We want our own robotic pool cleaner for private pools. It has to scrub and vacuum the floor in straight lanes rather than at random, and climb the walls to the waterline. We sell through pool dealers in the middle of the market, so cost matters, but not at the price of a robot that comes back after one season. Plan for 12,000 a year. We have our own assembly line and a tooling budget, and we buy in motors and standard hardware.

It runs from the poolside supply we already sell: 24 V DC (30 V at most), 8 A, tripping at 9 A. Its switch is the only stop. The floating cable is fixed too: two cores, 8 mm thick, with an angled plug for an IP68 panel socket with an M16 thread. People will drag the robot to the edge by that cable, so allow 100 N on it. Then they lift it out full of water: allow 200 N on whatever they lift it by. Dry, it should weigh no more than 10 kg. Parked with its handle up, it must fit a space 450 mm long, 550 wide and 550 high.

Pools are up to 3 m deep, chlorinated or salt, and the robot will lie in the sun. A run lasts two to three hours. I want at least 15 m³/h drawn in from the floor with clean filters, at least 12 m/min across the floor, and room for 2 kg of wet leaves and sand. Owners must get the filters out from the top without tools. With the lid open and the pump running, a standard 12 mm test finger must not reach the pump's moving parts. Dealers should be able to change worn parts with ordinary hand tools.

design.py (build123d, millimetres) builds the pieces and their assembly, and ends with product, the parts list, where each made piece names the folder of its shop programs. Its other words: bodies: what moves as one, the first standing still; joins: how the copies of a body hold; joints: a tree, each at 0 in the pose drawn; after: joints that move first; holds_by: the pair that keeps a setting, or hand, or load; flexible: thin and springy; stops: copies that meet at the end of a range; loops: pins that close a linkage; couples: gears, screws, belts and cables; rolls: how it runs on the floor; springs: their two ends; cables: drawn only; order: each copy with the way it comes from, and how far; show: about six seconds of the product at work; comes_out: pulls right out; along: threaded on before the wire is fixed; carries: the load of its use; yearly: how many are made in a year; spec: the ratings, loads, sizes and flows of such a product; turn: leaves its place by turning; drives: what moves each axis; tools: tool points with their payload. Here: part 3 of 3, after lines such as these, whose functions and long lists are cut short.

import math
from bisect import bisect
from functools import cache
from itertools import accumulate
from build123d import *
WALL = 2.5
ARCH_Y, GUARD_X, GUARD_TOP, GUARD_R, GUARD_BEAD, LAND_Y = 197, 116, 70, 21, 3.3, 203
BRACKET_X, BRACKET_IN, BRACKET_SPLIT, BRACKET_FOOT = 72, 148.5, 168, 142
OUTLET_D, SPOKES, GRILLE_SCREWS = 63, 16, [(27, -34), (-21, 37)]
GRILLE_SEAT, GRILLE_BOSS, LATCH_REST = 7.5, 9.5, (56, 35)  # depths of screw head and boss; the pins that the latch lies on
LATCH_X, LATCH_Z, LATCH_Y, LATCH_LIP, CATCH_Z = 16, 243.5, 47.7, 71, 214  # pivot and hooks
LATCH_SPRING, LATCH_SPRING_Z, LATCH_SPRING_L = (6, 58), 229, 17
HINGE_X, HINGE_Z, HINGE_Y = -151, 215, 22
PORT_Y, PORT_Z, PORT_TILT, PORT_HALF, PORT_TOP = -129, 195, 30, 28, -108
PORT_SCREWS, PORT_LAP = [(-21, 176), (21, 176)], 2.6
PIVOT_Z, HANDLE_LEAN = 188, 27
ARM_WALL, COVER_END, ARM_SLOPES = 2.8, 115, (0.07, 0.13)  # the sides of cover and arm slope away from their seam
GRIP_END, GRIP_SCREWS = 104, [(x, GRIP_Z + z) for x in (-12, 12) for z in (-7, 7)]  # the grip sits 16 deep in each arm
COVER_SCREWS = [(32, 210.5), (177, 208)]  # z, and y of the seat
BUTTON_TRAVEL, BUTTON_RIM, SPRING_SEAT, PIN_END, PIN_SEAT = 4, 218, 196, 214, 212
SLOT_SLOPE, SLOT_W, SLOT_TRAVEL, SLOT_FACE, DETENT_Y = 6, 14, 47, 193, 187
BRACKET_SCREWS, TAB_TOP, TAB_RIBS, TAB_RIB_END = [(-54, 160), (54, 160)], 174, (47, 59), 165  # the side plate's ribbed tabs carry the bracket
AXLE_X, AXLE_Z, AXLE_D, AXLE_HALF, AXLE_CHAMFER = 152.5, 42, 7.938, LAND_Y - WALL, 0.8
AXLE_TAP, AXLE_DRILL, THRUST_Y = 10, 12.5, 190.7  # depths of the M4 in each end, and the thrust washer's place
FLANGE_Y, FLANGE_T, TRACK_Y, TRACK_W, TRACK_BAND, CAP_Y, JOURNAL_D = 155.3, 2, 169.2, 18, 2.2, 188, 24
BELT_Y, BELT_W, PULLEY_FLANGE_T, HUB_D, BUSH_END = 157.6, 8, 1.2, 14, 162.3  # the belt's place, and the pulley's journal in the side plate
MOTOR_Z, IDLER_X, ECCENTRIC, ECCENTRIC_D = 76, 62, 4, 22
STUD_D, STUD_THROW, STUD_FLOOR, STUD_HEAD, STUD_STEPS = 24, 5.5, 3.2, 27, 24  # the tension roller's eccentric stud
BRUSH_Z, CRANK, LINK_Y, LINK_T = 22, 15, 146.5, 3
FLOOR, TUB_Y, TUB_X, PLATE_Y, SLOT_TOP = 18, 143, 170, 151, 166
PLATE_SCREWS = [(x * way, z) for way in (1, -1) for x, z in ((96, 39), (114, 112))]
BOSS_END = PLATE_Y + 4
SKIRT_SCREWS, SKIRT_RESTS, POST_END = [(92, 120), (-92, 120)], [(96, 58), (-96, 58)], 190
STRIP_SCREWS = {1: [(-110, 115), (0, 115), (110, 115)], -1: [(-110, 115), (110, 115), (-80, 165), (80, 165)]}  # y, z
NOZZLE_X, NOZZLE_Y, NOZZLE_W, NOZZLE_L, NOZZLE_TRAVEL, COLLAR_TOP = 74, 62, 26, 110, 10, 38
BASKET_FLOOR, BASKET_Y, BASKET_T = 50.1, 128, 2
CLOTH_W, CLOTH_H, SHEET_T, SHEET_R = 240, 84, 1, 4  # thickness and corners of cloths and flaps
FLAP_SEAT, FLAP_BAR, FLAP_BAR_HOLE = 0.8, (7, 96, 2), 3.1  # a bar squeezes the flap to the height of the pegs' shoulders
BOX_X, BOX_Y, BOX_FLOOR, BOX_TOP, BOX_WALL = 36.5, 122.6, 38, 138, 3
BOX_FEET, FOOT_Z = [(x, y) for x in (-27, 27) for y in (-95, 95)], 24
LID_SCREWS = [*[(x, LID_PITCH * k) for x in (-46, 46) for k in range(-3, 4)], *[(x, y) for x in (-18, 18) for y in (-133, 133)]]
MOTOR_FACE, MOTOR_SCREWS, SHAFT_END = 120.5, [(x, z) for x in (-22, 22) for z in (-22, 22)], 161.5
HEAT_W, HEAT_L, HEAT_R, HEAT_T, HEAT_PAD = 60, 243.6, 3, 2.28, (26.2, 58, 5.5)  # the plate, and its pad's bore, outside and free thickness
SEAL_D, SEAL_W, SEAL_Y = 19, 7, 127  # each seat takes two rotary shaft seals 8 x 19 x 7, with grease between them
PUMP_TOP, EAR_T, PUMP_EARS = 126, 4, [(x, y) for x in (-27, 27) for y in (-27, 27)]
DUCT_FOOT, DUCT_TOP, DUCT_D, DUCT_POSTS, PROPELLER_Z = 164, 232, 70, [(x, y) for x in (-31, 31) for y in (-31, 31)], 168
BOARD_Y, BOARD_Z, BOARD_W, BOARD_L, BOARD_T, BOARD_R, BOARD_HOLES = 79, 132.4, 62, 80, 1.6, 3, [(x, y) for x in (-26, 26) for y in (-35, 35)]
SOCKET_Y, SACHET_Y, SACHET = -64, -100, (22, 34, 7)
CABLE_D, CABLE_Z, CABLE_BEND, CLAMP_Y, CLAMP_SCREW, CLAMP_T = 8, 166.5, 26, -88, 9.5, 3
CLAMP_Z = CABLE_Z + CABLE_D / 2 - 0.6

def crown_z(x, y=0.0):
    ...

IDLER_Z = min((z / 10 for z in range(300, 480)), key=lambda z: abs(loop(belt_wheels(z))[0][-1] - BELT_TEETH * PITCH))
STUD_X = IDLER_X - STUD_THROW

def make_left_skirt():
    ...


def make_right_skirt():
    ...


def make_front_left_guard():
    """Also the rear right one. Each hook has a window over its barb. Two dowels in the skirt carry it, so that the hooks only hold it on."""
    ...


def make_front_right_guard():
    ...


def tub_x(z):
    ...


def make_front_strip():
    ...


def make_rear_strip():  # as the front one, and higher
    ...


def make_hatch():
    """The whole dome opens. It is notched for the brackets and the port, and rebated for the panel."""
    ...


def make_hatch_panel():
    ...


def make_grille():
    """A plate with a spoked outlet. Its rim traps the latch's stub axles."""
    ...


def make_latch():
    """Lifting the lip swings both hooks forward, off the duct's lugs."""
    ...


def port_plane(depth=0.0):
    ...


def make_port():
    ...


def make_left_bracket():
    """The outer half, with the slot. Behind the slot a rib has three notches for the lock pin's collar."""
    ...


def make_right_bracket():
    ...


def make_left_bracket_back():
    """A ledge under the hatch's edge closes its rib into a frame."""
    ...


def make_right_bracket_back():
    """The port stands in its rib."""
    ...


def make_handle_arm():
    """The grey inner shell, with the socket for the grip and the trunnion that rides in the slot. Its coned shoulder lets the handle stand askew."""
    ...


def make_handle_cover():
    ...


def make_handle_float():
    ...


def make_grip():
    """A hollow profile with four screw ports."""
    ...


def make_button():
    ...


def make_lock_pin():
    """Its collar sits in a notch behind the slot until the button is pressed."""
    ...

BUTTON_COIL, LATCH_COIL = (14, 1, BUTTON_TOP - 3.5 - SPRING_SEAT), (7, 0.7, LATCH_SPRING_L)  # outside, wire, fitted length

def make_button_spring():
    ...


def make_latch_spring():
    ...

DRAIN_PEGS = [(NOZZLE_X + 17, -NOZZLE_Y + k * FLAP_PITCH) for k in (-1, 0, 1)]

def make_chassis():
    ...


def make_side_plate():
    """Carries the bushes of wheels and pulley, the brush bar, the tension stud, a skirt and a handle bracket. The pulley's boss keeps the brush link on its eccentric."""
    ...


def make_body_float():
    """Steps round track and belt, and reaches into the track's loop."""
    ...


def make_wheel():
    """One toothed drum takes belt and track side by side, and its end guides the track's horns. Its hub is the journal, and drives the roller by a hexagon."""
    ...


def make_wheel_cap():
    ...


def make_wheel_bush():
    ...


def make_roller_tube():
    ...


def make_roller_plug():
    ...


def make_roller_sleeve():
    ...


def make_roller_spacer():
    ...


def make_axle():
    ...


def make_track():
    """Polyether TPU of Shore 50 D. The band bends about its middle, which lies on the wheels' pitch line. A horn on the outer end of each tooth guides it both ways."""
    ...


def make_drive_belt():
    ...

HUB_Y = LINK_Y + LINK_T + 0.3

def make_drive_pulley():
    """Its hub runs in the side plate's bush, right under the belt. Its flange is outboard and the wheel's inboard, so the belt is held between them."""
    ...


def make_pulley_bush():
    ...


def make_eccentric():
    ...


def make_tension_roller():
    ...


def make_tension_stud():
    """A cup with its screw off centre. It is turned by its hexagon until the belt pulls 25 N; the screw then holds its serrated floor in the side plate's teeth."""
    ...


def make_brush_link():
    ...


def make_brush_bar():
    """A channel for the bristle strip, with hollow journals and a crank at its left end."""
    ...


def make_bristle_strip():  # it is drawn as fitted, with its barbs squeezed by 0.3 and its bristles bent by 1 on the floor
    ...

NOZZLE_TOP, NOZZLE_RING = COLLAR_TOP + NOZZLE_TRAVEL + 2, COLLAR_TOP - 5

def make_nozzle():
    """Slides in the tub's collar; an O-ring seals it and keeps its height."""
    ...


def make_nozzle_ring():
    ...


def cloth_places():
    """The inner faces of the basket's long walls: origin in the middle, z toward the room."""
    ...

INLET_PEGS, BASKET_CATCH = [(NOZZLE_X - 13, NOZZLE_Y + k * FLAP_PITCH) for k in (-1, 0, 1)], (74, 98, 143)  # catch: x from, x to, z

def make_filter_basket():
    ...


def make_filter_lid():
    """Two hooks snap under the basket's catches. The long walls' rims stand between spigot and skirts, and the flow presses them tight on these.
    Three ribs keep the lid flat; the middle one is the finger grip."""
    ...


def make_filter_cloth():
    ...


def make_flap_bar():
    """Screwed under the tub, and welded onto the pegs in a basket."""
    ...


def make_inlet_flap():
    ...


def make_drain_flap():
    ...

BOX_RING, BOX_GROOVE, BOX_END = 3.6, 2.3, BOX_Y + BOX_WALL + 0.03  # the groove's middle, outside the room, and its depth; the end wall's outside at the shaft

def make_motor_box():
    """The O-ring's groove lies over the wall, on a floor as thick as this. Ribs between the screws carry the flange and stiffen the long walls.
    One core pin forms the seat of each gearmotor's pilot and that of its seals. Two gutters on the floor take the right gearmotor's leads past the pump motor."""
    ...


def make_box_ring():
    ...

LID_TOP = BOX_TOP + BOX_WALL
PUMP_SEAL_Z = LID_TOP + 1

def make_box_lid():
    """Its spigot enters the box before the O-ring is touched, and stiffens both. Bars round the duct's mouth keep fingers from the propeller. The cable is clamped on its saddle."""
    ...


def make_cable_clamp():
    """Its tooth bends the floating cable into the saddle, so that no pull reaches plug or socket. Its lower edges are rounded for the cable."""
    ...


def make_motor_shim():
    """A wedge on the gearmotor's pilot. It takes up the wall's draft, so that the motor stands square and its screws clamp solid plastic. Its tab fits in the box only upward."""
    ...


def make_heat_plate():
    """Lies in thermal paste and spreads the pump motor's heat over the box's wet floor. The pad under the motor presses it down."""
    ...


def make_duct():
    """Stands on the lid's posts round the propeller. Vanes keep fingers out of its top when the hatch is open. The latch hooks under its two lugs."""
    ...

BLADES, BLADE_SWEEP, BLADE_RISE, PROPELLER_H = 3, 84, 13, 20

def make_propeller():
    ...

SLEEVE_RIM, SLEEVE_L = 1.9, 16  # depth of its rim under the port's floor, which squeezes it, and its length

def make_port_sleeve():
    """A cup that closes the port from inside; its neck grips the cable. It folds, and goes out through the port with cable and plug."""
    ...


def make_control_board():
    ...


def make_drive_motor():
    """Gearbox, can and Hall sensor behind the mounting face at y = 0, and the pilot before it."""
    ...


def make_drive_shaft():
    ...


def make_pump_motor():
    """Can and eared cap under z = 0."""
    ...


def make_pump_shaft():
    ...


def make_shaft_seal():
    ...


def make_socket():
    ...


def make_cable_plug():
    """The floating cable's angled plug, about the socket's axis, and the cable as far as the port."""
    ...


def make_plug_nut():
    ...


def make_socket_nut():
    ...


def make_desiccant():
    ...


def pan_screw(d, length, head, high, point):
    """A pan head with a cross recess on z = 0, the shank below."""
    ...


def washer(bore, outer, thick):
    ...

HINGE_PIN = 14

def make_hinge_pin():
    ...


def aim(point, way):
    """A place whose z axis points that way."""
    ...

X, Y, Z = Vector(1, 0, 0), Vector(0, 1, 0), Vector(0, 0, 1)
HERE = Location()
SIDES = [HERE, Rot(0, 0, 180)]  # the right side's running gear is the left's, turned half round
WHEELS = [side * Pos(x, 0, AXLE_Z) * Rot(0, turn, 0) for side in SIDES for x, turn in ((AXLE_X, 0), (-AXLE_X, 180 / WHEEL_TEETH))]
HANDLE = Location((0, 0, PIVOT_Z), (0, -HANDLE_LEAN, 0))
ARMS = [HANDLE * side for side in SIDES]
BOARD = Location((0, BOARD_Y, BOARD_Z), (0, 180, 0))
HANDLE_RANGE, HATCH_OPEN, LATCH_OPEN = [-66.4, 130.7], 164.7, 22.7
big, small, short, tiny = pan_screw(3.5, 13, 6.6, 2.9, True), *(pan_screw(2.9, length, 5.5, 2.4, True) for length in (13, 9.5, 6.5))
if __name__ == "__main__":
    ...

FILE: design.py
    m4, m4_short, m3 = pan_screw(4, 12, 8, 3.1, False), pan_screw(4, 10, 8, 3.1, False), pan_screw(3, 8, 5.6, 2.4, False)
    each = lambda places, piece: [place * piece for place in places]
    twice = lambda places: [side * place for side in SIDES for place in places]
    assembly = Compound(children=[
        HERE * make_chassis(),  # Chassis-1
        *each(SIDES, make_side_plate()),  # Side plate
        *each(twice([aim((x, BOSS_END + WALL, z), Y) for x, z in PLATE_SCREWS]), big),  # Plate screw
        *each(SIDES, make_body_float()),  # Body float
        HERE * make_left_skirt(),  # Left skirt-1
        HERE * make_right_skirt(),  # Right skirt-1
        *each(twice([aim((x, POST_END - WALL, z), -Y) for x, z in SKIRT_SCREWS]), big),  # Skirt screw
        *each(SIDES, make_front_left_guard()),  # Guard A
        *each(SIDES, make_front_right_guard()),  # Guard B
        HERE * make_front_strip(),  # Front strip-1
        HERE * make_rear_strip(),  # Rear strip-1
        *each([aim((way * (tub_x(z) - WALL - 0.03), y, z), X * -way) for way in (1, -1) for y, z in STRIP_SCREWS[way]], big),  # Strip screw
        HERE * make_left_bracket(),  # Left bracket-1
        HERE * make_right_bracket(),  # Right bracket-1
        HERE * make_left_bracket_back(),  # Left bracket back-1
        HERE * make_right_bracket_back(),  # Right bracket back-1
        *each(twice([aim((x, BRACKET_IN, z), -Y) for x, z in BRACKET_SCREWS]), big),  # Bracket screw
        HERE * make_port(),  # Port-1
        *each([aim((x, 2.25 - BRACKET_IN, z), Y) for x, z in PORT_SCREWS], short),  # Port screw
        port_plane(SLEEVE_RIM) * make_port_sleeve(),  # Port sleeve-1
        HERE * make_hatch(),  # Hatch-1
        HERE * make_hatch_panel(),  # Hatch panel-1
        HERE * make_grille(),  # Grille-1
        *each([Pos(x, y, crown_z(x, y) - GRILLE_SEAT) for x, y in GRILLE_SCREWS], small),  # Grille screw
        HERE * make_latch(),  # Latch-1
        Pos(*LATCH_SPRING, LATCH_SPRING_Z) * make_latch_spring(),  # Latch spring-1
        *each([aim((HINGE_X, way * (HINGE_Y - HINGE_PIN / 2), HINGE_Z), Y * way) for way in (1, -1)], make_hinge_pin()),  # Hinge pin
        *each(ARMS, make_handle_arm()),  # Handle arm
        *each(ARMS, make_handle_cover()),  # Handle cover
        *each(ARMS, make_handle_float()),  # Handle float
        HANDLE * make_grip(),  # Grip-1
        *each([arm * aim((x, GRIP_END + ARM_WALL, z), Y) for arm in ARMS for x, z in GRIP_SCREWS], pan_screw(3.5, 19, 6.6, 2.9, True)),  # Grip screw
        *each([arm * aim((0, seat, z), -Y) for arm in ARMS for z, seat in COVER_SCREWS], small),  # Cover screw
        *each(ARMS, make_button()),  # Button
        *each(ARMS, make_lock_pin()),  # Lock pin
        *each([arm * aim((0, PIN_SEAT, 0), -Y) for arm in ARMS], small),  # Button screw
        *each([arm * aim((0, SPRING_SEAT, 0), Y) for arm in ARMS], make_button_spring()),  # Button spring
        *each(WHEELS, make_wheel()),  # Wheel
        *each(WHEELS, make_wheel_cap()),  # Wheel cap
        *each(WHEELS, make_wheel_bush()),  # Wheel bush
        *each(WHEELS, make_roller_tube()),  # Roller tube
        *each(WHEELS, make_roller_plug()),  # Roller plug
        *each(WHEELS, make_roller_sleeve()),  # Roller sleeve
        *each(WHEELS[:2], make_roller_spacer()),  # Roller spacer
        *each([aim((x, 0, AXLE_Z), Y) for x in (AXLE_X, -AXLE_X)], make_axle()),  # Axle
        *each(twice([aim((x, THRUST_Y, AXLE_Z), Y) for x in (AXLE_X, -AXLE_X)]), washer(8.4, 16, 1.6)),  # Thrust washer
        *each(twice([aim((x, LAND_Y, AXLE_Z), Y) for x in (AXLE_X, -AXLE_X)]), m4_short),  # Axle screw
        *each(SIDES, make_track()),  # Track
        *each(SIDES, make_drive_belt()),  # Drive belt
        *each(twice([Pos(0, 0, MOTOR_Z)]), make_drive_pulley()),  # Drive pulley
        *each(twice([Pos(0, 0, MOTOR_Z)]), make_pulley_bush()),  # Pulley bush
        *each(twice([aim((0, SHAFT_END + 2, MOTOR_Z), Y)]), m4_short),  # Pulley screw
        *each(twice([Pos(IDLER_X, 0, IDLER_Z)]), make_tension_roller()),  # Tension roller
        *each(twice([Pos(IDLER_X, 0, IDLER_Z)]), make_tension_stud()),  # Tension stud
        *each(twice([aim((STUD_X, PLATE_Y + WALL + STUD_FLOOR, IDLER_Z), Y)]), big),  # Roller screw
        Pos(0, 0, BRUSH_Z) * make_brush_bar(),  # Brush bar-1
        Pos(0, 0, BRUSH_Z) * make_bristle_strip(),  # Bristle strip-1
        HERE * make_brush_link(),  # Brush link-1
        Pos(0, 0, MOTOR_Z) * make_eccentric(),  # Eccentric-1
        aim((CRANK, HUB_Y, BRUSH_Z), Y) * washer(3.2, 7, 0.5),  # Crank washer-1
        aim((CRANK, HUB_Y + 0.5, BRUSH_Z), Y) * tiny,  # Crank screw-1
        *each(SIDES, make_nozzle()),  # Nozzle
        *each(SIDES, make_nozzle_ring()),  # Nozzle ring
        *each(twice([Location((*DRAIN_PEGS[1], FLOOR - SHEET_T), (0, 0, 180))]), make_drain_flap()),  # Drain flap
        *each(SIDES, make_filter_basket()),  # Filter basket
        *each(SIDES, make_filter_lid()),  # Filter lid
        *each(twice(cloth_places()), make_filter_cloth()),  # Filter cloth
        *each(twice([Pos(*INLET_PEGS[1], BASKET_FLOOR + BASKET_T)]), make_inlet_flap()),  # Inlet flap
        *each(twice([Pos(*INLET_PEGS[1], BASKET_FLOOR + BASKET_T + FLAP_SEAT), Pos(*DRAIN_PEGS[1], FLOOR - FLAP_SEAT - FLAP_BAR[2])]), make_flap_bar()),  # Flap bar
        *each(twice([aim((x, y, FLOOR - FLAP_SEAT - FLAP_BAR[2]), -Z) for x, y in DRAIN_PEGS]), short),  # Flap screw
        HERE * make_motor_box(),  # Motor box-1
        *each([aim((x, y, FOOT_Z - WALL), -Z) for x, y in BOX_FEET], big),  # Foot screw
        HERE * make_box_ring(),  # Box ring-1
        HERE * make_box_lid(),  # Box lid-1
        *each([Pos(x, y, LID_TOP) for x, y in LID_SCREWS], big),  # Lid screw
        *each(twice([Pos(0, MOTOR_FACE, MOTOR_Z)]), make_drive_motor()),  # Drive motor
        *each(twice([Pos(0, MOTOR_FACE, MOTOR_Z)]), make_drive_shaft()),  # Drive shaft
        *each(SIDES, make_motor_shim()),  # Motor shim
        Pos(0, 0, BOX_FLOOR + BOX_WALL) * make_heat_plate(),  # Heat plate-1
        Pos(0, 0, BOX_FLOOR + BOX_WALL + HEAT_T) * washer(*HEAT_PAD),  # Heat pad-1
        *each(twice([aim((x, BOX_END + z * 0.009, MOTOR_Z + z), Y) for x, z in MOTOR_SCREWS]), washer(4.1, 9, 1)),  # Sealing washer
        *each(twice([aim((x, BOX_END + z * 0.009 + 1, MOTOR_Z + z), Y) for x, z in MOTOR_SCREWS]), m4),  # Motor screw
        *each([seat * Pos(0, 0, k * SEAL_W) for seat in [*twice([aim((0, SEAL_Y, MOTOR_Z), Y)]), Pos(0, 0, PUMP_SEAL_Z)] for k in (0, 1)], make_shaft_seal()),  # Shaft seal
        Pos(0, 0, PUMP_TOP) * make_pump_motor(),  # Pump motor-1
        Pos(0, 0, PUMP_TOP) * make_pump_shaft(),  # Pump shaft-1
        *each([aim((x, y, PUMP_TOP - EAR_T), -Z) for x, y in PUMP_EARS], big),  # Pump screw
        Pos(0, 0, PROPELLER_Z) * make_propeller(),  # Propeller-1
        Pos(0, 0, PROPELLER_Z + PROPELLER_H) * m3,  # Propeller screw-1
        HERE * make_duct(),  # Duct-1
        *each([Pos(x, y, DUCT_FOOT + WALL) for x, y in DUCT_POSTS], big),  # Duct screw
        BOARD * make_control_board(),  # Control board-1
        *each([BOARD * Pos(x, y, BOARD_T) for x, y in BOARD_HOLES], tiny),  # Board screw
        Pos(0, SOCKET_Y, LID_TOP) * make_socket(),  # Cable socket-1
        Pos(0, SOCKET_Y, BOX_TOP - 4) * make_socket_nut(),  # Socket nut-1
        Pos(0, SOCKET_Y, LID_TOP) * make_cable_plug(),  # Cable plug-1
        Pos(0, SOCKET_Y, LID_TOP) * make_plug_nut(),  # Plug nut-1
        HERE * make_cable_clamp(),  # Cable clamp-1
        *each([Pos(x, CLAMP_Y, CLAMP_Z + CLAMP_T) for x in (-CLAMP_SCREW, CLAMP_SCREW)], big),  # Clamp screw
        Pos(0, SACHET_Y, BOX_TOP) * make_desiccant(),  # Desiccant-1
    ])


# ---------------------------------------------------------------- product
def made(name, material, finish, **more):
    return {name: {"folder": name.lower().replace(" ", "_"), "material": material, "finish": finish, **more}}


def copies(name, first, last=0):
    return [f"{name}-{k}" for k in range(first, (last or first) + 1)]


def put(names, way, travel, **more):
    return {"put": [names] if isinstance(names, str) else names, "from": list(way), "travel": travel, **more}


def moves(names, *path, **more):
    return {"put": [names] if isinstance(names, str) else names, "path": [list(p) for p in path], **more}


def group(name, first, *steps):
    return {"group": name, "steps": [{"put": [first] if isinstance(first, str) else first}, *steps]}


def spot(place, *point):
    return list((place * Pos(*point)).position)

def tapped(d, pitch, a, b, male=False):
    return {"male": male, "d": d, "pitch": pitch, "from": list(a), "to": list(b)}


def hinge(name, moved, point, axis=Y, on="frame", **more):
    return {"name": name, "type": "hinge", "on": on, "moves": moved, "at": list(point), "axis": list(axis), **more}


def lead(d, colour, *points):
    """A cable of the frame through points."""
    ways = [(Vector(b) - Vector(a)).normalized() for a, b in zip([points[0], *points], [*points[1:], points[-1]])]
    return {"d": d, "finish": colour + " rubber", "through": [["frame", list(p), list(w)] for p, w in zip(points, ways)]}


WHITE, BLUE, GREY, DARK, BLACK = "#c9ced8 plastic", "#1f93bd plastic", "#73777c plastic", "#55585c plastic", "#1c1d1f plastic"
POM, STEEL = "acetal (POM)", "stainless steel"
GEARMOTOR = "DC gear motor 59 mm, 24 V 1 A, 34:1, 89 rpm, 0.9 N m, with Hall sensor, 14 mm pilot and hard-chromed shaft"
PUMP = "DC pump motor 63 mm, 24 V 4.5 A, 2800 rpm, 0.27 N m, with thermal cut-out and hard-chromed shaft"
CABLE = "floating cable 2 x 1.5 mm2 with moulded angled plug IP68 and coupling nut, 2 poles, 30 V 10 A"
HANDS = [(1, "left", Y, "Left"), (2, "right", -Y, "Right")]
CORNERS = ["front left", "rear left", "rear right", "front right"]
WHEEL_JOINTS = ["left drive", "left follower", "right drive", "right follower"]
BAYS = [(1, "front", 1), (2, "rear", -1)]
PORT_AXIS = spot(Rot(PORT_TILT, 0, 0), 0, 0, 1)


def skirt_steps(k, side, out, Side):
    pair = lambda name: copies(name, 2 * k - 1, 2 * k)
    return [put(pair("Thrust washer"), out, 15), put(f"Body float-{k}", out, 50), put(f"{Side} skirt-1", out, 70), put(pair("Axle screw"), out, 20),
            put(pair("Skirt screw"), -out, 65), put([f"Guard A-{k}", f"Guard B-{3 - k}"], out, 25)]


def arm_steps(k, side, out, Side):
    return [put(f"Handle arm-{k}", out, 25), put(copies("Grip screw", 4 * k - 3, 4 * k), out, 140), put(f"Handle float-{k}", out, 130), put(f"Handle cover-{k}", out, 130),
            put(copies("Cover screw", 2 * k - 1, 2 * k), -out, 40), put(f"{Side} bracket-1", -out, 20), put(f"Lock pin-{k}", -out, 70),
            put(f"Button spring-{k}", out, 45), put(f"Button-{k}", out, 30), put(f"Button screw-{k}", -out, 80)]


def gear_steps(k, side, out, Side):
    pair = lambda name: copies(name, 2 * k - 1, 2 * k)
    return [put(pair("Wheel"), out, 70), put(f"Drive belt-{k}", out, 40), put(f"Drive pulley-{k}", out, 50), put(f"Pulley screw-{k}", out, 35), put(f"Tension roller-{k}", out, 40),
            put(f"Tension stud-{k}", out, 40), put(f"Roller screw-{k}", out, 45), put(f"Track-{k}", out, 30), put(pair("Wheel cap"), out, 20)]


def roller_steps(k, corner):
    """A roller comes in beside its wheel, and slides outward onto the hexagon."""
    out = Y if "left" in corner else -Y
    return [group(f"{corner} roller", f"Roller tube-{k}", put(f"Roller sleeve-{k}", out, 135), put(f"Roller plug-{k}", -out, 15)),
            moves(f"@{corner} roller", out * -15, X * (90 if "front" in corner else -90))]


def motor_steps(k, side, out, Side):
    four = lambda name: copies(name, 4 * k - 3, 4 * k)
    return [put(f"Shaft seal-{2 * k - 1}", out, 25), put(f"Shaft seal-{2 * k}", out, 25),
            group(f"{side} gearmotor", [f"Drive motor-{k}", f"Drive shaft-{k}"], put(f"Motor shim-{k}", out, 45)), moves(f"@{side} gearmotor", out * -44, Z * 100),
            put(four("Sealing washer"), out, 20), put(four("Motor screw"), out, 30)]


# Supply: one rail of 24 V DC (30 V at most), 8 A, from the poolside unit, whose switch is the stop and which trips at 9 A, through the floating cable, plug and socket (10 A) to J1;
# the board makes 5 V, 0.1 A from it for the gate driver and the Hall sensors, and 3.3 V for its controller and gyroscope.
# Pump motor, 4.5 A, chopped at 5 A by its shunt: transistor Q1, J2 (10 A), two leads of 1 mm2. Left gearmotor, 1 A, limited to 1.4 A: bridge U3, J3; its Hall sensor: J5.
# Right gearmotor: bridge U4, J4; its Hall sensor: J6. There are no brakes, and the gyroscope is on the board. The robot draws 6.6 A at work, and 7.9 A with all three at their limits.
# If Q1 fails shut, a locked pump trips the supply, and a hot one opens its own cut-out. Fuse F1, 10 A, in the plus lead, guards plugs and leads against a wrong supply.
# The gearmotors' leads have two and three cores. They are plugged in from above while the lid lies upside down beside the box;
# their slack is then tied in flat loops on the left gearmotor, 20 under the lid's spigot. Each lead ends at the top of its keyed plug.
PLUGS = {"J1": (-14, -32), "J2": (0, -32), "J3": (22, -3), "J4": (22, -12.5), "J5": (22, 7), "J6": (-22, 6)}
PLUG_HEIGHT = {"J1": 16.5, "J2": 16.5, "J3": 9.8, "J4": 9.8, "J5": 8, "J6": 8}  # mated JST VH, XH and PH


def into(plug, x=0):
    """A lead's last points, straight up into its plug."""
    return [spot(BOARD, PLUGS[plug][0] - x, PLUGS[plug][1], BOARD_T + PLUG_HEIGHT[plug] + gap) for gap in (1.5, 0)]


def slack(half, z):
    """A flat loop that runs out along one side of the left gearmotor and back along the other."""
    end = 85 + abs(half)
    return [(half, 72, z), (half, end - 14, z), (half / 2, end, z), (-half / 2, end, z), (-half, end - 14, z)]


def gutter(way):
    """From the right gearmotor's can along the floor, and up the wall beyond the pump motor."""
    return [(way * x, y, z) for x, y, z in ((26, -75, 62), (32, -68, 52), (33.6, -54, 43), (33.7, -20, 42.7), (33.7, 20, 42.7), (33.6, 36, 44), (33.5, 47, 56), (33.5, 49, 80), (33.5, 52, 100))]


CABLES = [
    *[lead(2.2, colour, (x, SOCKET_Y, LID_TOP - 14), (x + 3, SOCKET_Y + 4, 119.5), (x + 12, -52, 120), (x + 18, -40, 130), (x + 18, 0, 132), (x + 18, 26, 131), (x + 17, 34, 124),
           (x + 15, 35, 113), (x + 14, 41, 107.7), *into("J1", x)) for x, colour in ((-2, "black"), (2, "red"))],
    *[lead(2.2, colour, (x, 31.3, 108), (x, 40, 107.7), (x, 45, 109.4), *into("J2", x)) for x, colour in ((-2, "black"), (2, "red"))],
    lead(3, "black", (12, 54, 103), (22, 60, 106), *slack(31, 108), (-31, 84, 108), (-26, 77, 112), *into("J3")),
    lead(2.5, "grey", (6, 56, 104.9), (16, 62, 107.5), *slack(26, 108), (-24, 89, 112), *into("J5")),
    lead(3, "black", *gutter(1), (32.5, 59, 110), *slack(31, 112), (-32.5, 78, 112.5), (-27, 68, 113), *into("J4")),
    lead(2.5, "grey", *gutter(-1), (-33, 58, 113), (-32, 65, 116), *slack(-31, 116.5)[1:], (25, 89, 116.5), *into("J6")),
]

product = {
    "name": "Robotic pool cleaner",
    "yearly": 12000,
    "pieces": {
        **made("Chassis", "ABS", BLACK), **made("Side plate", "ABS", DARK),
        **made("Body float", "foam", "white foam"), **made("Handle float", "foam", "white foam"),  # closed-cell polyethylene foam
        **made("Left skirt", "ASA", WHITE), **made("Right skirt", "ASA", WHITE), **made("Guard A", "PP", GREY), **made("Guard B", "PP", GREY),
        **made("Front strip", "ASA", WHITE), **made("Rear strip", "ASA", WHITE),
        **made("Left bracket", "ASA", WHITE), **made("Right bracket", "ASA", WHITE), **made("Left bracket back", "ASA", WHITE), **made("Right bracket back", "ASA", WHITE),
        **made("Port", "ASA", WHITE), **made("Port sleeve", "rubber EPDM", "black rubber"),
        **made("Hatch", "ASA", WHITE), **made("Hatch panel", "ASA", BLUE), **made("Grille", "ASA", BLUE), **made("Latch", "ASA", BLUE),
        **made("Latch spring", "stainless steel 304", STEEL), **made("Button spring", "stainless steel 304", STEEL),
        **made("Handle arm", "ASA", WHITE), **made("Handle cover", "ASA", BLUE), **made("Grip", "ASA", WHITE),
        **made("Button", POM, BLUE), **made("Lock pin", POM, "#1b2a8c plastic"),
        **made("Wheel", POM, DARK), **made("Wheel cap", POM, GREY), **made("Wheel bush", "PA6", DARK),
        **made("Roller tube", "ABS", DARK), **made("Roller plug", POM, BLACK), **made("Roller spacer", "PA6", BLACK),
        **made("Roller sleeve", "foam", "#5c5e60 rubber"),  # PVA foam
        **made("Axle", "stainless steel 316", STEEL, threads=[tapped(4, 0.7, (0, 0, way * AXLE_HALF), (0, 0, way * (AXLE_HALF - AXLE_TAP))) for way in (1, -1)]),
        **made("Track", "TPU", "#7b7f85 rubber"),
        **made("Drive pulley", POM, "white plastic"), **made("Eccentric", POM, "white plastic"), **made("Tension roller", POM, "white plastic"),
        **made("Pulley bush", "PA6", DARK), **made("Tension stud", "ABS", DARK),
        **made("Brush bar", "PP-GF30", DARK), **made("Brush link", "PA6", "white plastic"),
        **made("Nozzle", "copolyester", "clear"), **made("Drain flap", "rubber EPDM", "black rubber"), **made("Inlet flap", "rubber EPDM", "black rubber"),
        **made("Filter basket", "PP", "white plastic"), **made("Filter lid", "PP", "white plastic"), **made("Flap bar", "PP", "white plastic"),
        **made("Filter cloth", "fabric", "white fabric"),  # looped polypropylene, which welds to the basket
        **made("Motor box", "PP-GF30", BLACK), **made("Box lid", "PP-GF30", BLACK), **made("Motor shim", "PP-GF30", BLACK), **made("Heat plate", "aluminium 5052-H32", "aluminium"),
        **made("Duct", "ABS", BLACK), **made("Propeller", "PP-GF30", BLACK), **made("Cable clamp", "PP-GF30", BLACK), **made("Control board", "FR4", "green"),
        **{f"{use} screw": {"bought": "TAPPING 3.5x13", "finish": STEEL} for use in ("Plate", "Skirt", "Strip", "Bracket", "Roller", "Foot", "Lid", "Pump", "Duct", "Clamp")},
        **{f"{use} screw": {"bought": "TAPPING 2.9x13", "finish": STEEL} for use in ("Grille", "Cover", "Button")},
        **{f"{use} screw": {"bought": "TAPPING 2.9x9.5", "finish": STEEL} for use in ("Port", "Flap")},
        **{f"{use} screw": {"bought": "TAPPING 2.9x6.5", "finish": STEEL} for use in ("Crank", "Board")},
        **{f"{use} screw": {"bought": f"ISO7045 {size}", "finish": STEEL}  # A4, each with a locking patch
           for use, size in (("Motor", "M4x12"), ("Pulley", "M4x10"), ("Axle", "M4x10"), ("Propeller", "M3x8"))},
        "Grip screw": {"bought": "TAPPING 3.5x19", "finish": STEEL},
        "Thrust washer": {"bought": "ISO7089 M8", "finish": STEEL}, "Crank washer": {"bought": "ISO7089 M3", "finish": STEEL},
        "Hinge pin": {"bought": f"grooved pin 3 x {HINGE_PIN}, ISO 8740, stainless", "material": "stainless steel 316", "finish": STEEL, "grams": 0.8},
        "Heat pad": {"bought": "thermal gap pad, soft silicone, 3 W/m K, ring 58 x 26 x 5.5", "material": "silicone", "finish": "grey rubber", "grams": 31},
        "Sealing washer": {"bought": "bonded sealing washer M4, stainless with EPDM", "material": "stainless steel 316", "finish": STEEL, "grams": 0.4},
        "Shaft seal": {"bought": "rotary shaft seal 8 x 19 x 7, NBR, stainless spring, 1 bar", "material": "rubber NBR", "finish": "black rubber", "grams": 4},
        "Box ring": {"bought": "O-ring 205 x 3, EPDM", "material": "rubber EPDM", "finish": "black rubber", "grams": 5},
        "Nozzle ring": {"bought": "O-ring 76 x 2, EPDM", "material": "rubber EPDM", "finish": "black rubber", "grams": 1},
        "Drive belt": {"bought": "timing belt T10, 8 wide, endless, 500 long, 50 teeth, aramid cords", "material": "TPU", "finish": "black rubber", "grams": 18, "flexible": True},
        "Bristle strip": {"bought": "strip brush 5 x 25 x 268, nylon bristles in a barbed PP back", "material": "PA6", "finish": "#2b6fb0 plastic", "grams": 18},
        "Drive motor": {"bought": GEARMOTOR, "material": "steel DC01", "finish": "black paint", "grams": 850, "threads": [tapped(4, 0.7, (x, 0, z), (x, -9, z)) for x, z in MOTOR_SCREWS]},
        "Drive shaft": {"bought": GEARMOTOR, "material": "stainless steel 316", "finish": STEEL, "grams": 21, "threads": [tapped(4, 0.7, (0, SHAFT_END - MOTOR_FACE, 0), (0, SHAFT_END - MOTOR_FACE - 10, 0))]},
        "Pump motor": {"bought": PUMP, "material": "steel DC01", "finish": "zinc steel", "grams": 1100},
        "Pump shaft": {"bought": PUMP, "material": "stainless steel 316", "finish": STEEL, "grams": 28, "threads": [tapped(3, 0.5, (0, 0, 60), (0, 0, 52))]},
        "Cable socket": {"bought": "panel socket IP68 with face seal, 2 poles, 30 V 10 A, M16", "material": "PA6", "finish": BLACK, "grams": 12,
                         "threads": [tapped(16, 1.5, (0, 0, 0), (0, 0, -11), True), tapped(18, 1, (0, 0, 15), (0, 0, 4), True)]},
        "Cable plug": {"bought": CABLE, "material": "TPU", "finish": "black rubber", "grams": 14},
        "Plug nut": {"bought": CABLE, "material": "PA6", "finish": BLACK, "grams": 3, "threads": [tapped(18, 1, (0, 0, 6), (0, 0, 17))]},
        "Socket nut": {"bought": "plastic lock nut M16 x 1.5", "material": "PA6", "finish": BLACK, "grams": 1, "threads": [tapped(16, 1.5, (0, 0, 0), (0, 0, 4))]},
        "Desiccant": {"bought": "silica gel sachet 5 g", "material": "fabric", "finish": "white fabric", "grams": 5},
    },
    "bodies": {
        "frame": ["Chassis-1"],
        **{f"{corner} wheel": [f"{name}-{k}" for name in ("Wheel", "Wheel cap", "Roller tube", "Roller plug", "Roller sleeve")] for k, corner in enumerate(CORNERS, 1)},
        **{f"{side} pulley": [f"Drive shaft-{k}", f"Drive pulley-{k}", f"Pulley screw-{k}", *["Eccentric-1"] * (k == 1)] for k, side, *_ in HANDS},
        **{f"{side} tension roller": [f"Tension roller-{k}"] for k, side, *_ in HANDS},
        "propeller": ["Pump shaft-1", "Propeller-1", "Propeller screw-1"],
        "brush": ["Brush bar-1", "Bristle strip-1", "Crank washer-1", "Crank screw-1"],
        "brush link": ["Brush link-1"],
        "handle": ["Grip-1", *[c for name in ("Handle arm", "Handle cover", "Handle float", "Button spring") for c in copies(name, 1, 2)], *copies("Grip screw", 1, 8), *copies("Cover screw", 1, 4)],
        **{f"{side} button": [f"Button-{k}", f"Lock pin-{k}", f"Button screw-{k}"] for k, side, *_ in HANDS},
        "hatch": ["Hatch-1", "Hatch panel-1", "Grille-1", *copies("Grille screw", 1, 2), "Latch spring-1"],
        "latch": ["Latch-1"],
        **{f"{bay} nozzle": [f"Nozzle-{k}", f"Nozzle ring-{k}"] for k, bay, _ in BAYS},
        **{f"{bay} filter": [f"Filter basket-{k}", f"Filter lid-{k}", f"Inlet flap-{k}", f"Flap bar-{2 * k - 1}", *copies("Filter cloth", 2 * k - 1, 2 * k)] for k, bay, _ in BAYS},
    },
    "joins": [
        ["Hatch panel-1", "Hatch-1", "weld"], ["Bristle strip-1", "Brush bar-1", "press"], ["Port sleeve-1", "Cable plug-1", "press"], ["Desiccant-1", "Box lid-1", "press"],
        *[[f"Shaft seal-{k}", "Motor box-1" if k < 5 else "Box lid-1", "press"] for k in range(1, 7)],
        *[[f"Guard {hand}", f"{Side} skirt-1", "snap"] for k, _, _, Side in HANDS for hand in (f"A-{k}", f"B-{3 - k}")],
        *[[f"{a}-{k}", f"{b}-{k}", "press"] for k in (1, 2, 3, 4) for a, b in (("Wheel cap", "Wheel"), ("Roller plug", "Roller tube"), ("Roller sleeve", "Roller tube"))],
        *[[f"Wheel bush-{k}", f"Side plate-{(k + 1) // 2}", "press"] for k in (1, 2, 3, 4)],
        *[[f"Filter cloth-{k}", f"Filter basket-{(k + 1) // 2}", "weld"] for k in (1, 2, 3, 4)],
        *[j for k in (1, 2) for j in ([f"Hinge pin-{k}", "Rear strip-1", "press"], [f"Body float-{k}", f"Side plate-{k}", "press"], [f"Filter lid-{k}", f"Filter basket-{k}", "snap"])],
        *[[f"Pulley bush-{k}", f"Side plate-{k}", "press"] for k in (1, 2)],
        # The water bends the flaps open beside their bars: the inlet's while the pump runs, the drain's when the robot is lifted out
        *[[f"Flap bar-{2 * k - 1}", f"Filter basket-{k}", "weld"] for k in (1, 2)],
    ],
    "joints": [
        *[hinge(name, f"{corner} wheel", spot(place, 0, TRACK_Y, 0)) for name, corner, place in zip(WHEEL_JOINTS, CORNERS, WHEELS)],
        *[hinge(f"{side} motor", f"{side} pulley", spot(SIDES[k - 1], 0, BELT_Y, MOTOR_Z)) for k, side, *_ in HANDS],
        *[hinge(f"{side} tension", f"{side} tension roller", spot(SIDES[k - 1], IDLER_X, BELT_Y, IDLER_Z)) for k, side, *_ in HANDS],
        hinge("pump", "propeller", (0, 0, PROPELLER_Z), Z),  # anticlockwise from above: the blades throw the water up, and drag tightens their screw
        hinge("eccentric", "brush link", (ECCENTRIC, LINK_Y, MOTOR_Z), on="left pulley"),
        hinge("brush", "brush", (0, 0, BRUSH_Z)),
        # Only the slide needs the buttons, and each end may also be set one notch from the other, to run along the waterline
        {"name": "handle", "type": "turn-slide", "on": "frame", "moves": "handle", "at": [0, 0, PIVOT_Z], "axis": spot(Rot(0, SLOT_SLOPE, 0), 1, 0, 0), "about": list(Y),
         "range": {"slide": [-SLOT_TRAVEL, SLOT_TRAVEL], "turn": HANDLE_RANGE}, "after": {"left button": BUTTON_TRAVEL, "right button": BUTTON_TRAVEL}, "holds_by": "posed"},
        *[{"name": f"{side} button", "type": "slide", "on": "handle", "moves": f"{side} button", "at": spot(ARMS[k - 1], 0, PIN_END, 0), "axis": list(-out), "range": [0, BUTTON_TRAVEL]} for k, side, out, _ in HANDS],
        hinge("hatch", "hatch", (HINGE_X, 0, HINGE_Z), -Y, range=[0, HATCH_OPEN], after={"latch": LATCH_OPEN, "handle.turn": HANDLE_RANGE[0]}, holds_by="hand"),
        hinge("latch", "latch", (LATCH_X, 0, LATCH_Z), -Y, on="hatch", range=[0, LATCH_OPEN]),
        *[{"name": f"{bay} nozzle", "type": "slide", "on": "frame", "moves": f"{bay} nozzle", "at": [way * NOZZLE_X, way * NOZZLE_Y, NOZZLE_RING], "axis": list(-Z), "range": [0, NOZZLE_TRAVEL],
           "holds_by": [f"Nozzle ring-{k}", "Chassis-1"]} for k, bay, way in BAYS],
        *[{"name": f"{bay} filter", "type": "slide", "on": "frame", "moves": f"{bay} filter", "at": [way * NOZZLE_X, way * NOZZLE_Y, COLLAR_TOP], "axis": list(Z), "range": [0, 170], "comes_out": True, "holds_by": "hand",
           "after": {"handle.turn": HANDLE_RANGE[0], "latch": LATCH_OPEN, "hatch": HATCH_OPEN}} for k, bay, way in BAYS],
    ],
    "stops": [
        *[{"joint": f"{bay} nozzle", "at": value, "between": [f"Nozzle-{k}", other]} for k, bay, _ in BAYS for value, other in ((0, f"Filter basket-{k}"), (NOZZLE_TRAVEL, "Chassis-1"))],
        *[s for k, side, _, Side in HANDS for s in ({"joint": f"{side} button", "at": 0, "between": [f"Lock pin-{k}", f"{Side} bracket-1"]},
                                                    {"joint": f"{side} button", "at": BUTTON_TRAVEL, "between": [f"Button-{k}", f"Handle arm-{k}"]})],
        *[{"joint": "handle.slide", "at": value, "between": [f"Handle arm-{k}", f"{Side} bracket-1"]} for k, _, _, Side in HANDS for value in (-SLOT_TRAVEL, SLOT_TRAVEL)],
        *[{"joint": "handle.turn", "at": value, "between": [f"Handle arm-{k}", f"{Side} skirt-1"]} for k, _, _, Side in HANDS for value in HANDLE_RANGE],
        {"joint": "hatch", "at": 0, "between": ["Hatch-1", "Chassis-1"]},
        {"joint": "hatch", "at": HATCH_OPEN, "between": ["Hatch panel-1", "Grip-1"]},
        *[{"joint": "latch", "at": value, "between": ["Latch-1", "Hatch panel-1"]} for value in (0, LATCH_OPEN)],
    ],
    "loops": [{"between": ["brush link", "brush"], "at": [CRANK, LINK_Y, BRUSH_Z], "axis": list(Y)}],
    "couples": [c for k, side, *_ in HANDS for c in (
        {"follows": f"{side} motor", "drive": f"{side} drive", "between": [f"Drive pulley-{k}", f"Wheel-{2 * k - 1}"], "belt": f"Drive belt-{k}"},
        {"follows": f"{side} follower", "drive": f"{side} drive", "between": [f"Wheel-{2 * k}", f"Wheel-{2 * k - 1}"], "belt": f"Track-{k}"},
        {"follows": f"{side} tension", "drive": f"{side} drive", "between": [f"Tension roller-{k}", f"Wheel-{2 * k - 1}"], "belt": f"Drive belt-{k}"})],
    "rolls": {"along": list(X), "wheels": [[name, f"Roller sleeve-{k}"] for k, name in enumerate(WHEEL_JOINTS, 1)]},
    "drives": [
        *[{"joint": f"{side} drive", "by": [f"Drive motor-{k}", f"Drive shaft-{k}"], "rated": 1.25, "peak": 1.75, "speed": 364} for k, side, *_ in HANDS],
        {"joint": "pump", "by": ["Pump motor-1", "Pump shaft-1"], "rated": 0.27, "peak": 0.3, "speed": 16800},
    ],
    "tools": [{"on": f"Filter basket-{k}", "at": [way * NOZZLE_X, 0, BASKET_FLOOR + 30], "payload_kg": 1} for k, _, way in BAYS],  # wet leaves and sand
    "springs": [
        *[{"copy": f"Button spring-{k}", "from": ["handle", spot(ARMS[k - 1], 0, SPRING_SEAT, 0)], "to": [f"{side} button", spot(ARMS[k - 1], 0, SPRING_SEAT + BUTTON_COIL[2], 0)]} for k, side, *_ in HANDS],
        {"copy": "Latch spring-1", "from": ["hatch", [*LATCH_SPRING, LATCH_SPRING_Z]], "to": ["latch", [*LATCH_SPRING, LATCH_SPRING_Z + LATCH_SPRING_L]]},
    ],
    "cables": CABLES,
    "order": [
        {"put": ["Chassis-1"]},
        put(copies("Drain flap", 1, 2), -Z, 10), put(["Flap bar-2", "Flap bar-4"], -Z, 10), put(copies("Flap screw", 1, 6), -Z, 15),
        *[s for k, bay, way in BAYS for s in (group(f"{bay} nozzle", f"Nozzle-{k}", put(f"Nozzle ring-{k}", -Z, 25)), put(f"@{bay} nozzle", Z, 220))],
        put("Front strip-1", X, 50), put(copies("Strip screw", 1, 3), -X, 20), put("Rear strip-1", -X, 60), put(copies("Strip screw", 4, 7), X, 20),
        group("motor unit", "Motor box-1", put("Heat plate-1", Z, 110), *[s for hand in HANDS for s in motor_steps(*hand)], put("Heat pad-1", Z, 110), put("Box ring-1", Z, 10),
              group("lid", "Box lid-1", put("Shaft seal-5", Z, 35), put("Shaft seal-6", Z, 35), put("Cable socket-1", Z, 30), put("Socket nut-1", -Z, 20), put("Desiccant-1", -Z, 20),
                    put("Control board-1", -Z, 30), put(copies("Board screw", 1, 4), -Z, 20), put(["Pump motor-1", "Pump shaft-1"], -Z, 70), put(copies("Pump screw", 1, 4), -Z, 100)),
              put("@lid", Z, 110), put(copies("Lid screw", 1, len(LID_SCREWS)), Z, 20), put("Propeller-1", Z, 25), put("Propeller screw-1", Z, 12)),
        put("@motor unit", Z, 200),
        group("brush", "Brush bar-1", put("Bristle strip-1", -Z, 12)), put("@brush", -Z, 40),
        put("Eccentric-1", Y, 25), put("Brush link-1", Y, 25), put("Crank washer-1", Y, 15), put("Crank screw-1", Y, 15),
        *[s for k, side, out, _ in HANDS for s in (group(f"{side} plate", f"Side plate-{k}", put([*copies("Wheel bush", 2 * k - 1, 2 * k), f"Pulley bush-{k}"], out, 25)),
                                                   put(f"@{side} plate", out, 30), put(copies("Plate screw", 4 * k - 3, 4 * k), out, 20))],
        *[s for hand in HANDS for s in gear_steps(*hand)],
        put(copies("Foot screw", 1, 4), -Z, 25),  # only now, when the pulleys' bushes have lined the motor unit up
        *[s for k, corner in enumerate(CORNERS, 1) for s in roller_steps(k, corner)],
        *[s for k in (1, 2) for s in (put(f"Roller spacer-{k}", -Z, 55), put(f"Axle-{k}", Y, 400))],  # one hand holds the spacer while the other feeds the axle
        *[s for hand in HANDS for s in skirt_steps(*hand)],
        group("handle", "Grip-1", *[s for hand in HANDS for s in arm_steps(*hand)]), put("@handle", Z, 100),
        put("Left bracket back-1", Z, 90),
        group("cable", ["Cable plug-1", "Plug nut-1"], put("Port sleeve-1", PORT_AXIS, 12)), put("@cable", Z, 80), put("Cable clamp-1", Z, 40), put(copies("Clamp screw", 1, 2), Z, 40),
        group("port", "Right bracket back-1", put("Port-1", Y, 20), put(copies("Port screw", 1, 2), Y, 50)), put("@port", Z, 90),
        *[put(copies("Bracket screw", 2 * k - 1, 2 * k), -out, 25) for k, _, out, _ in HANDS],
        put("Duct-1", Z, 35), put(copies("Duct screw", 1, 4), Z, 80),
        *[s for k, bay, way in BAYS for s in (
            group(f"{bay} filter", f"Filter basket-{k}", put(f"Inlet flap-{k}", Z, 120), put(f"Flap bar-{2 * k - 1}", Z, 120),
                  put(f"Filter cloth-{2 * k - 1}", (0.1 * way, 0, 1), 110), put(f"Filter cloth-{2 * k}", Z, 110), put(f"Filter lid-{k}", Z, 30)),
            moves(f"@{bay} filter", Z * 200, X * 300 * way))],
        group("hatch", "Hatch-1", put("Hatch panel-1", Z, 30)), moves("@hatch", Z * 100, X * 400),
        *[put(f"Hinge pin-{k}", out, 20) for k, _, out, _ in HANDS],
        put("Latch spring-1", Z, 35), put("Latch-1", Z, 60, turn={"at": [LATCH_X, 0, LATCH_Z], "axis": list(-Y), "angle": 8.5}),
        put("Grille-1", Z, 25), put(copies("Grille screw", 1, 2), Z, 25),
    ],
    "show": [
        {"move": {"roll": 450, "pump": 3600}, "seconds": 2.2, "steady": True},
        {"move": {"roll": 0, "pump": 7200, "front nozzle": NOZZLE_TRAVEL, "rear nozzle": NOZZLE_TRAVEL}, "seconds": 2.2, "steady": True},
        {"move": {"left button": BUTTON_TRAVEL, "right button": BUTTON_TRAVEL, "handle.turn": HANDLE_RANGE[0], "latch": LATCH_OPEN}, "seconds": 0.8},
        {"move": {"hatch": 110}, "seconds": 1},
        {"move": {"front filter": 120}, "seconds": 0.8},
    ],
    "carries": [{"on": copies("Filter basket", 1, 2), "newtons": 20}],
    "spec": {"size": [389, 475, 448], "grams": 9000, "volts": 24, "watts": 160, "ip": 68,
             "loads": [{"on": "Grip-1", "newtons": 200, "way": spot(Rot(0, -HANDLE_LEAN, 0), 0, 0, 1)},  # lifted out full of water
                       {"on": "Cable clamp-1", "newtons": 100, "way": PORT_AXIS}]},  # drawn to the pool's edge by its cable
}
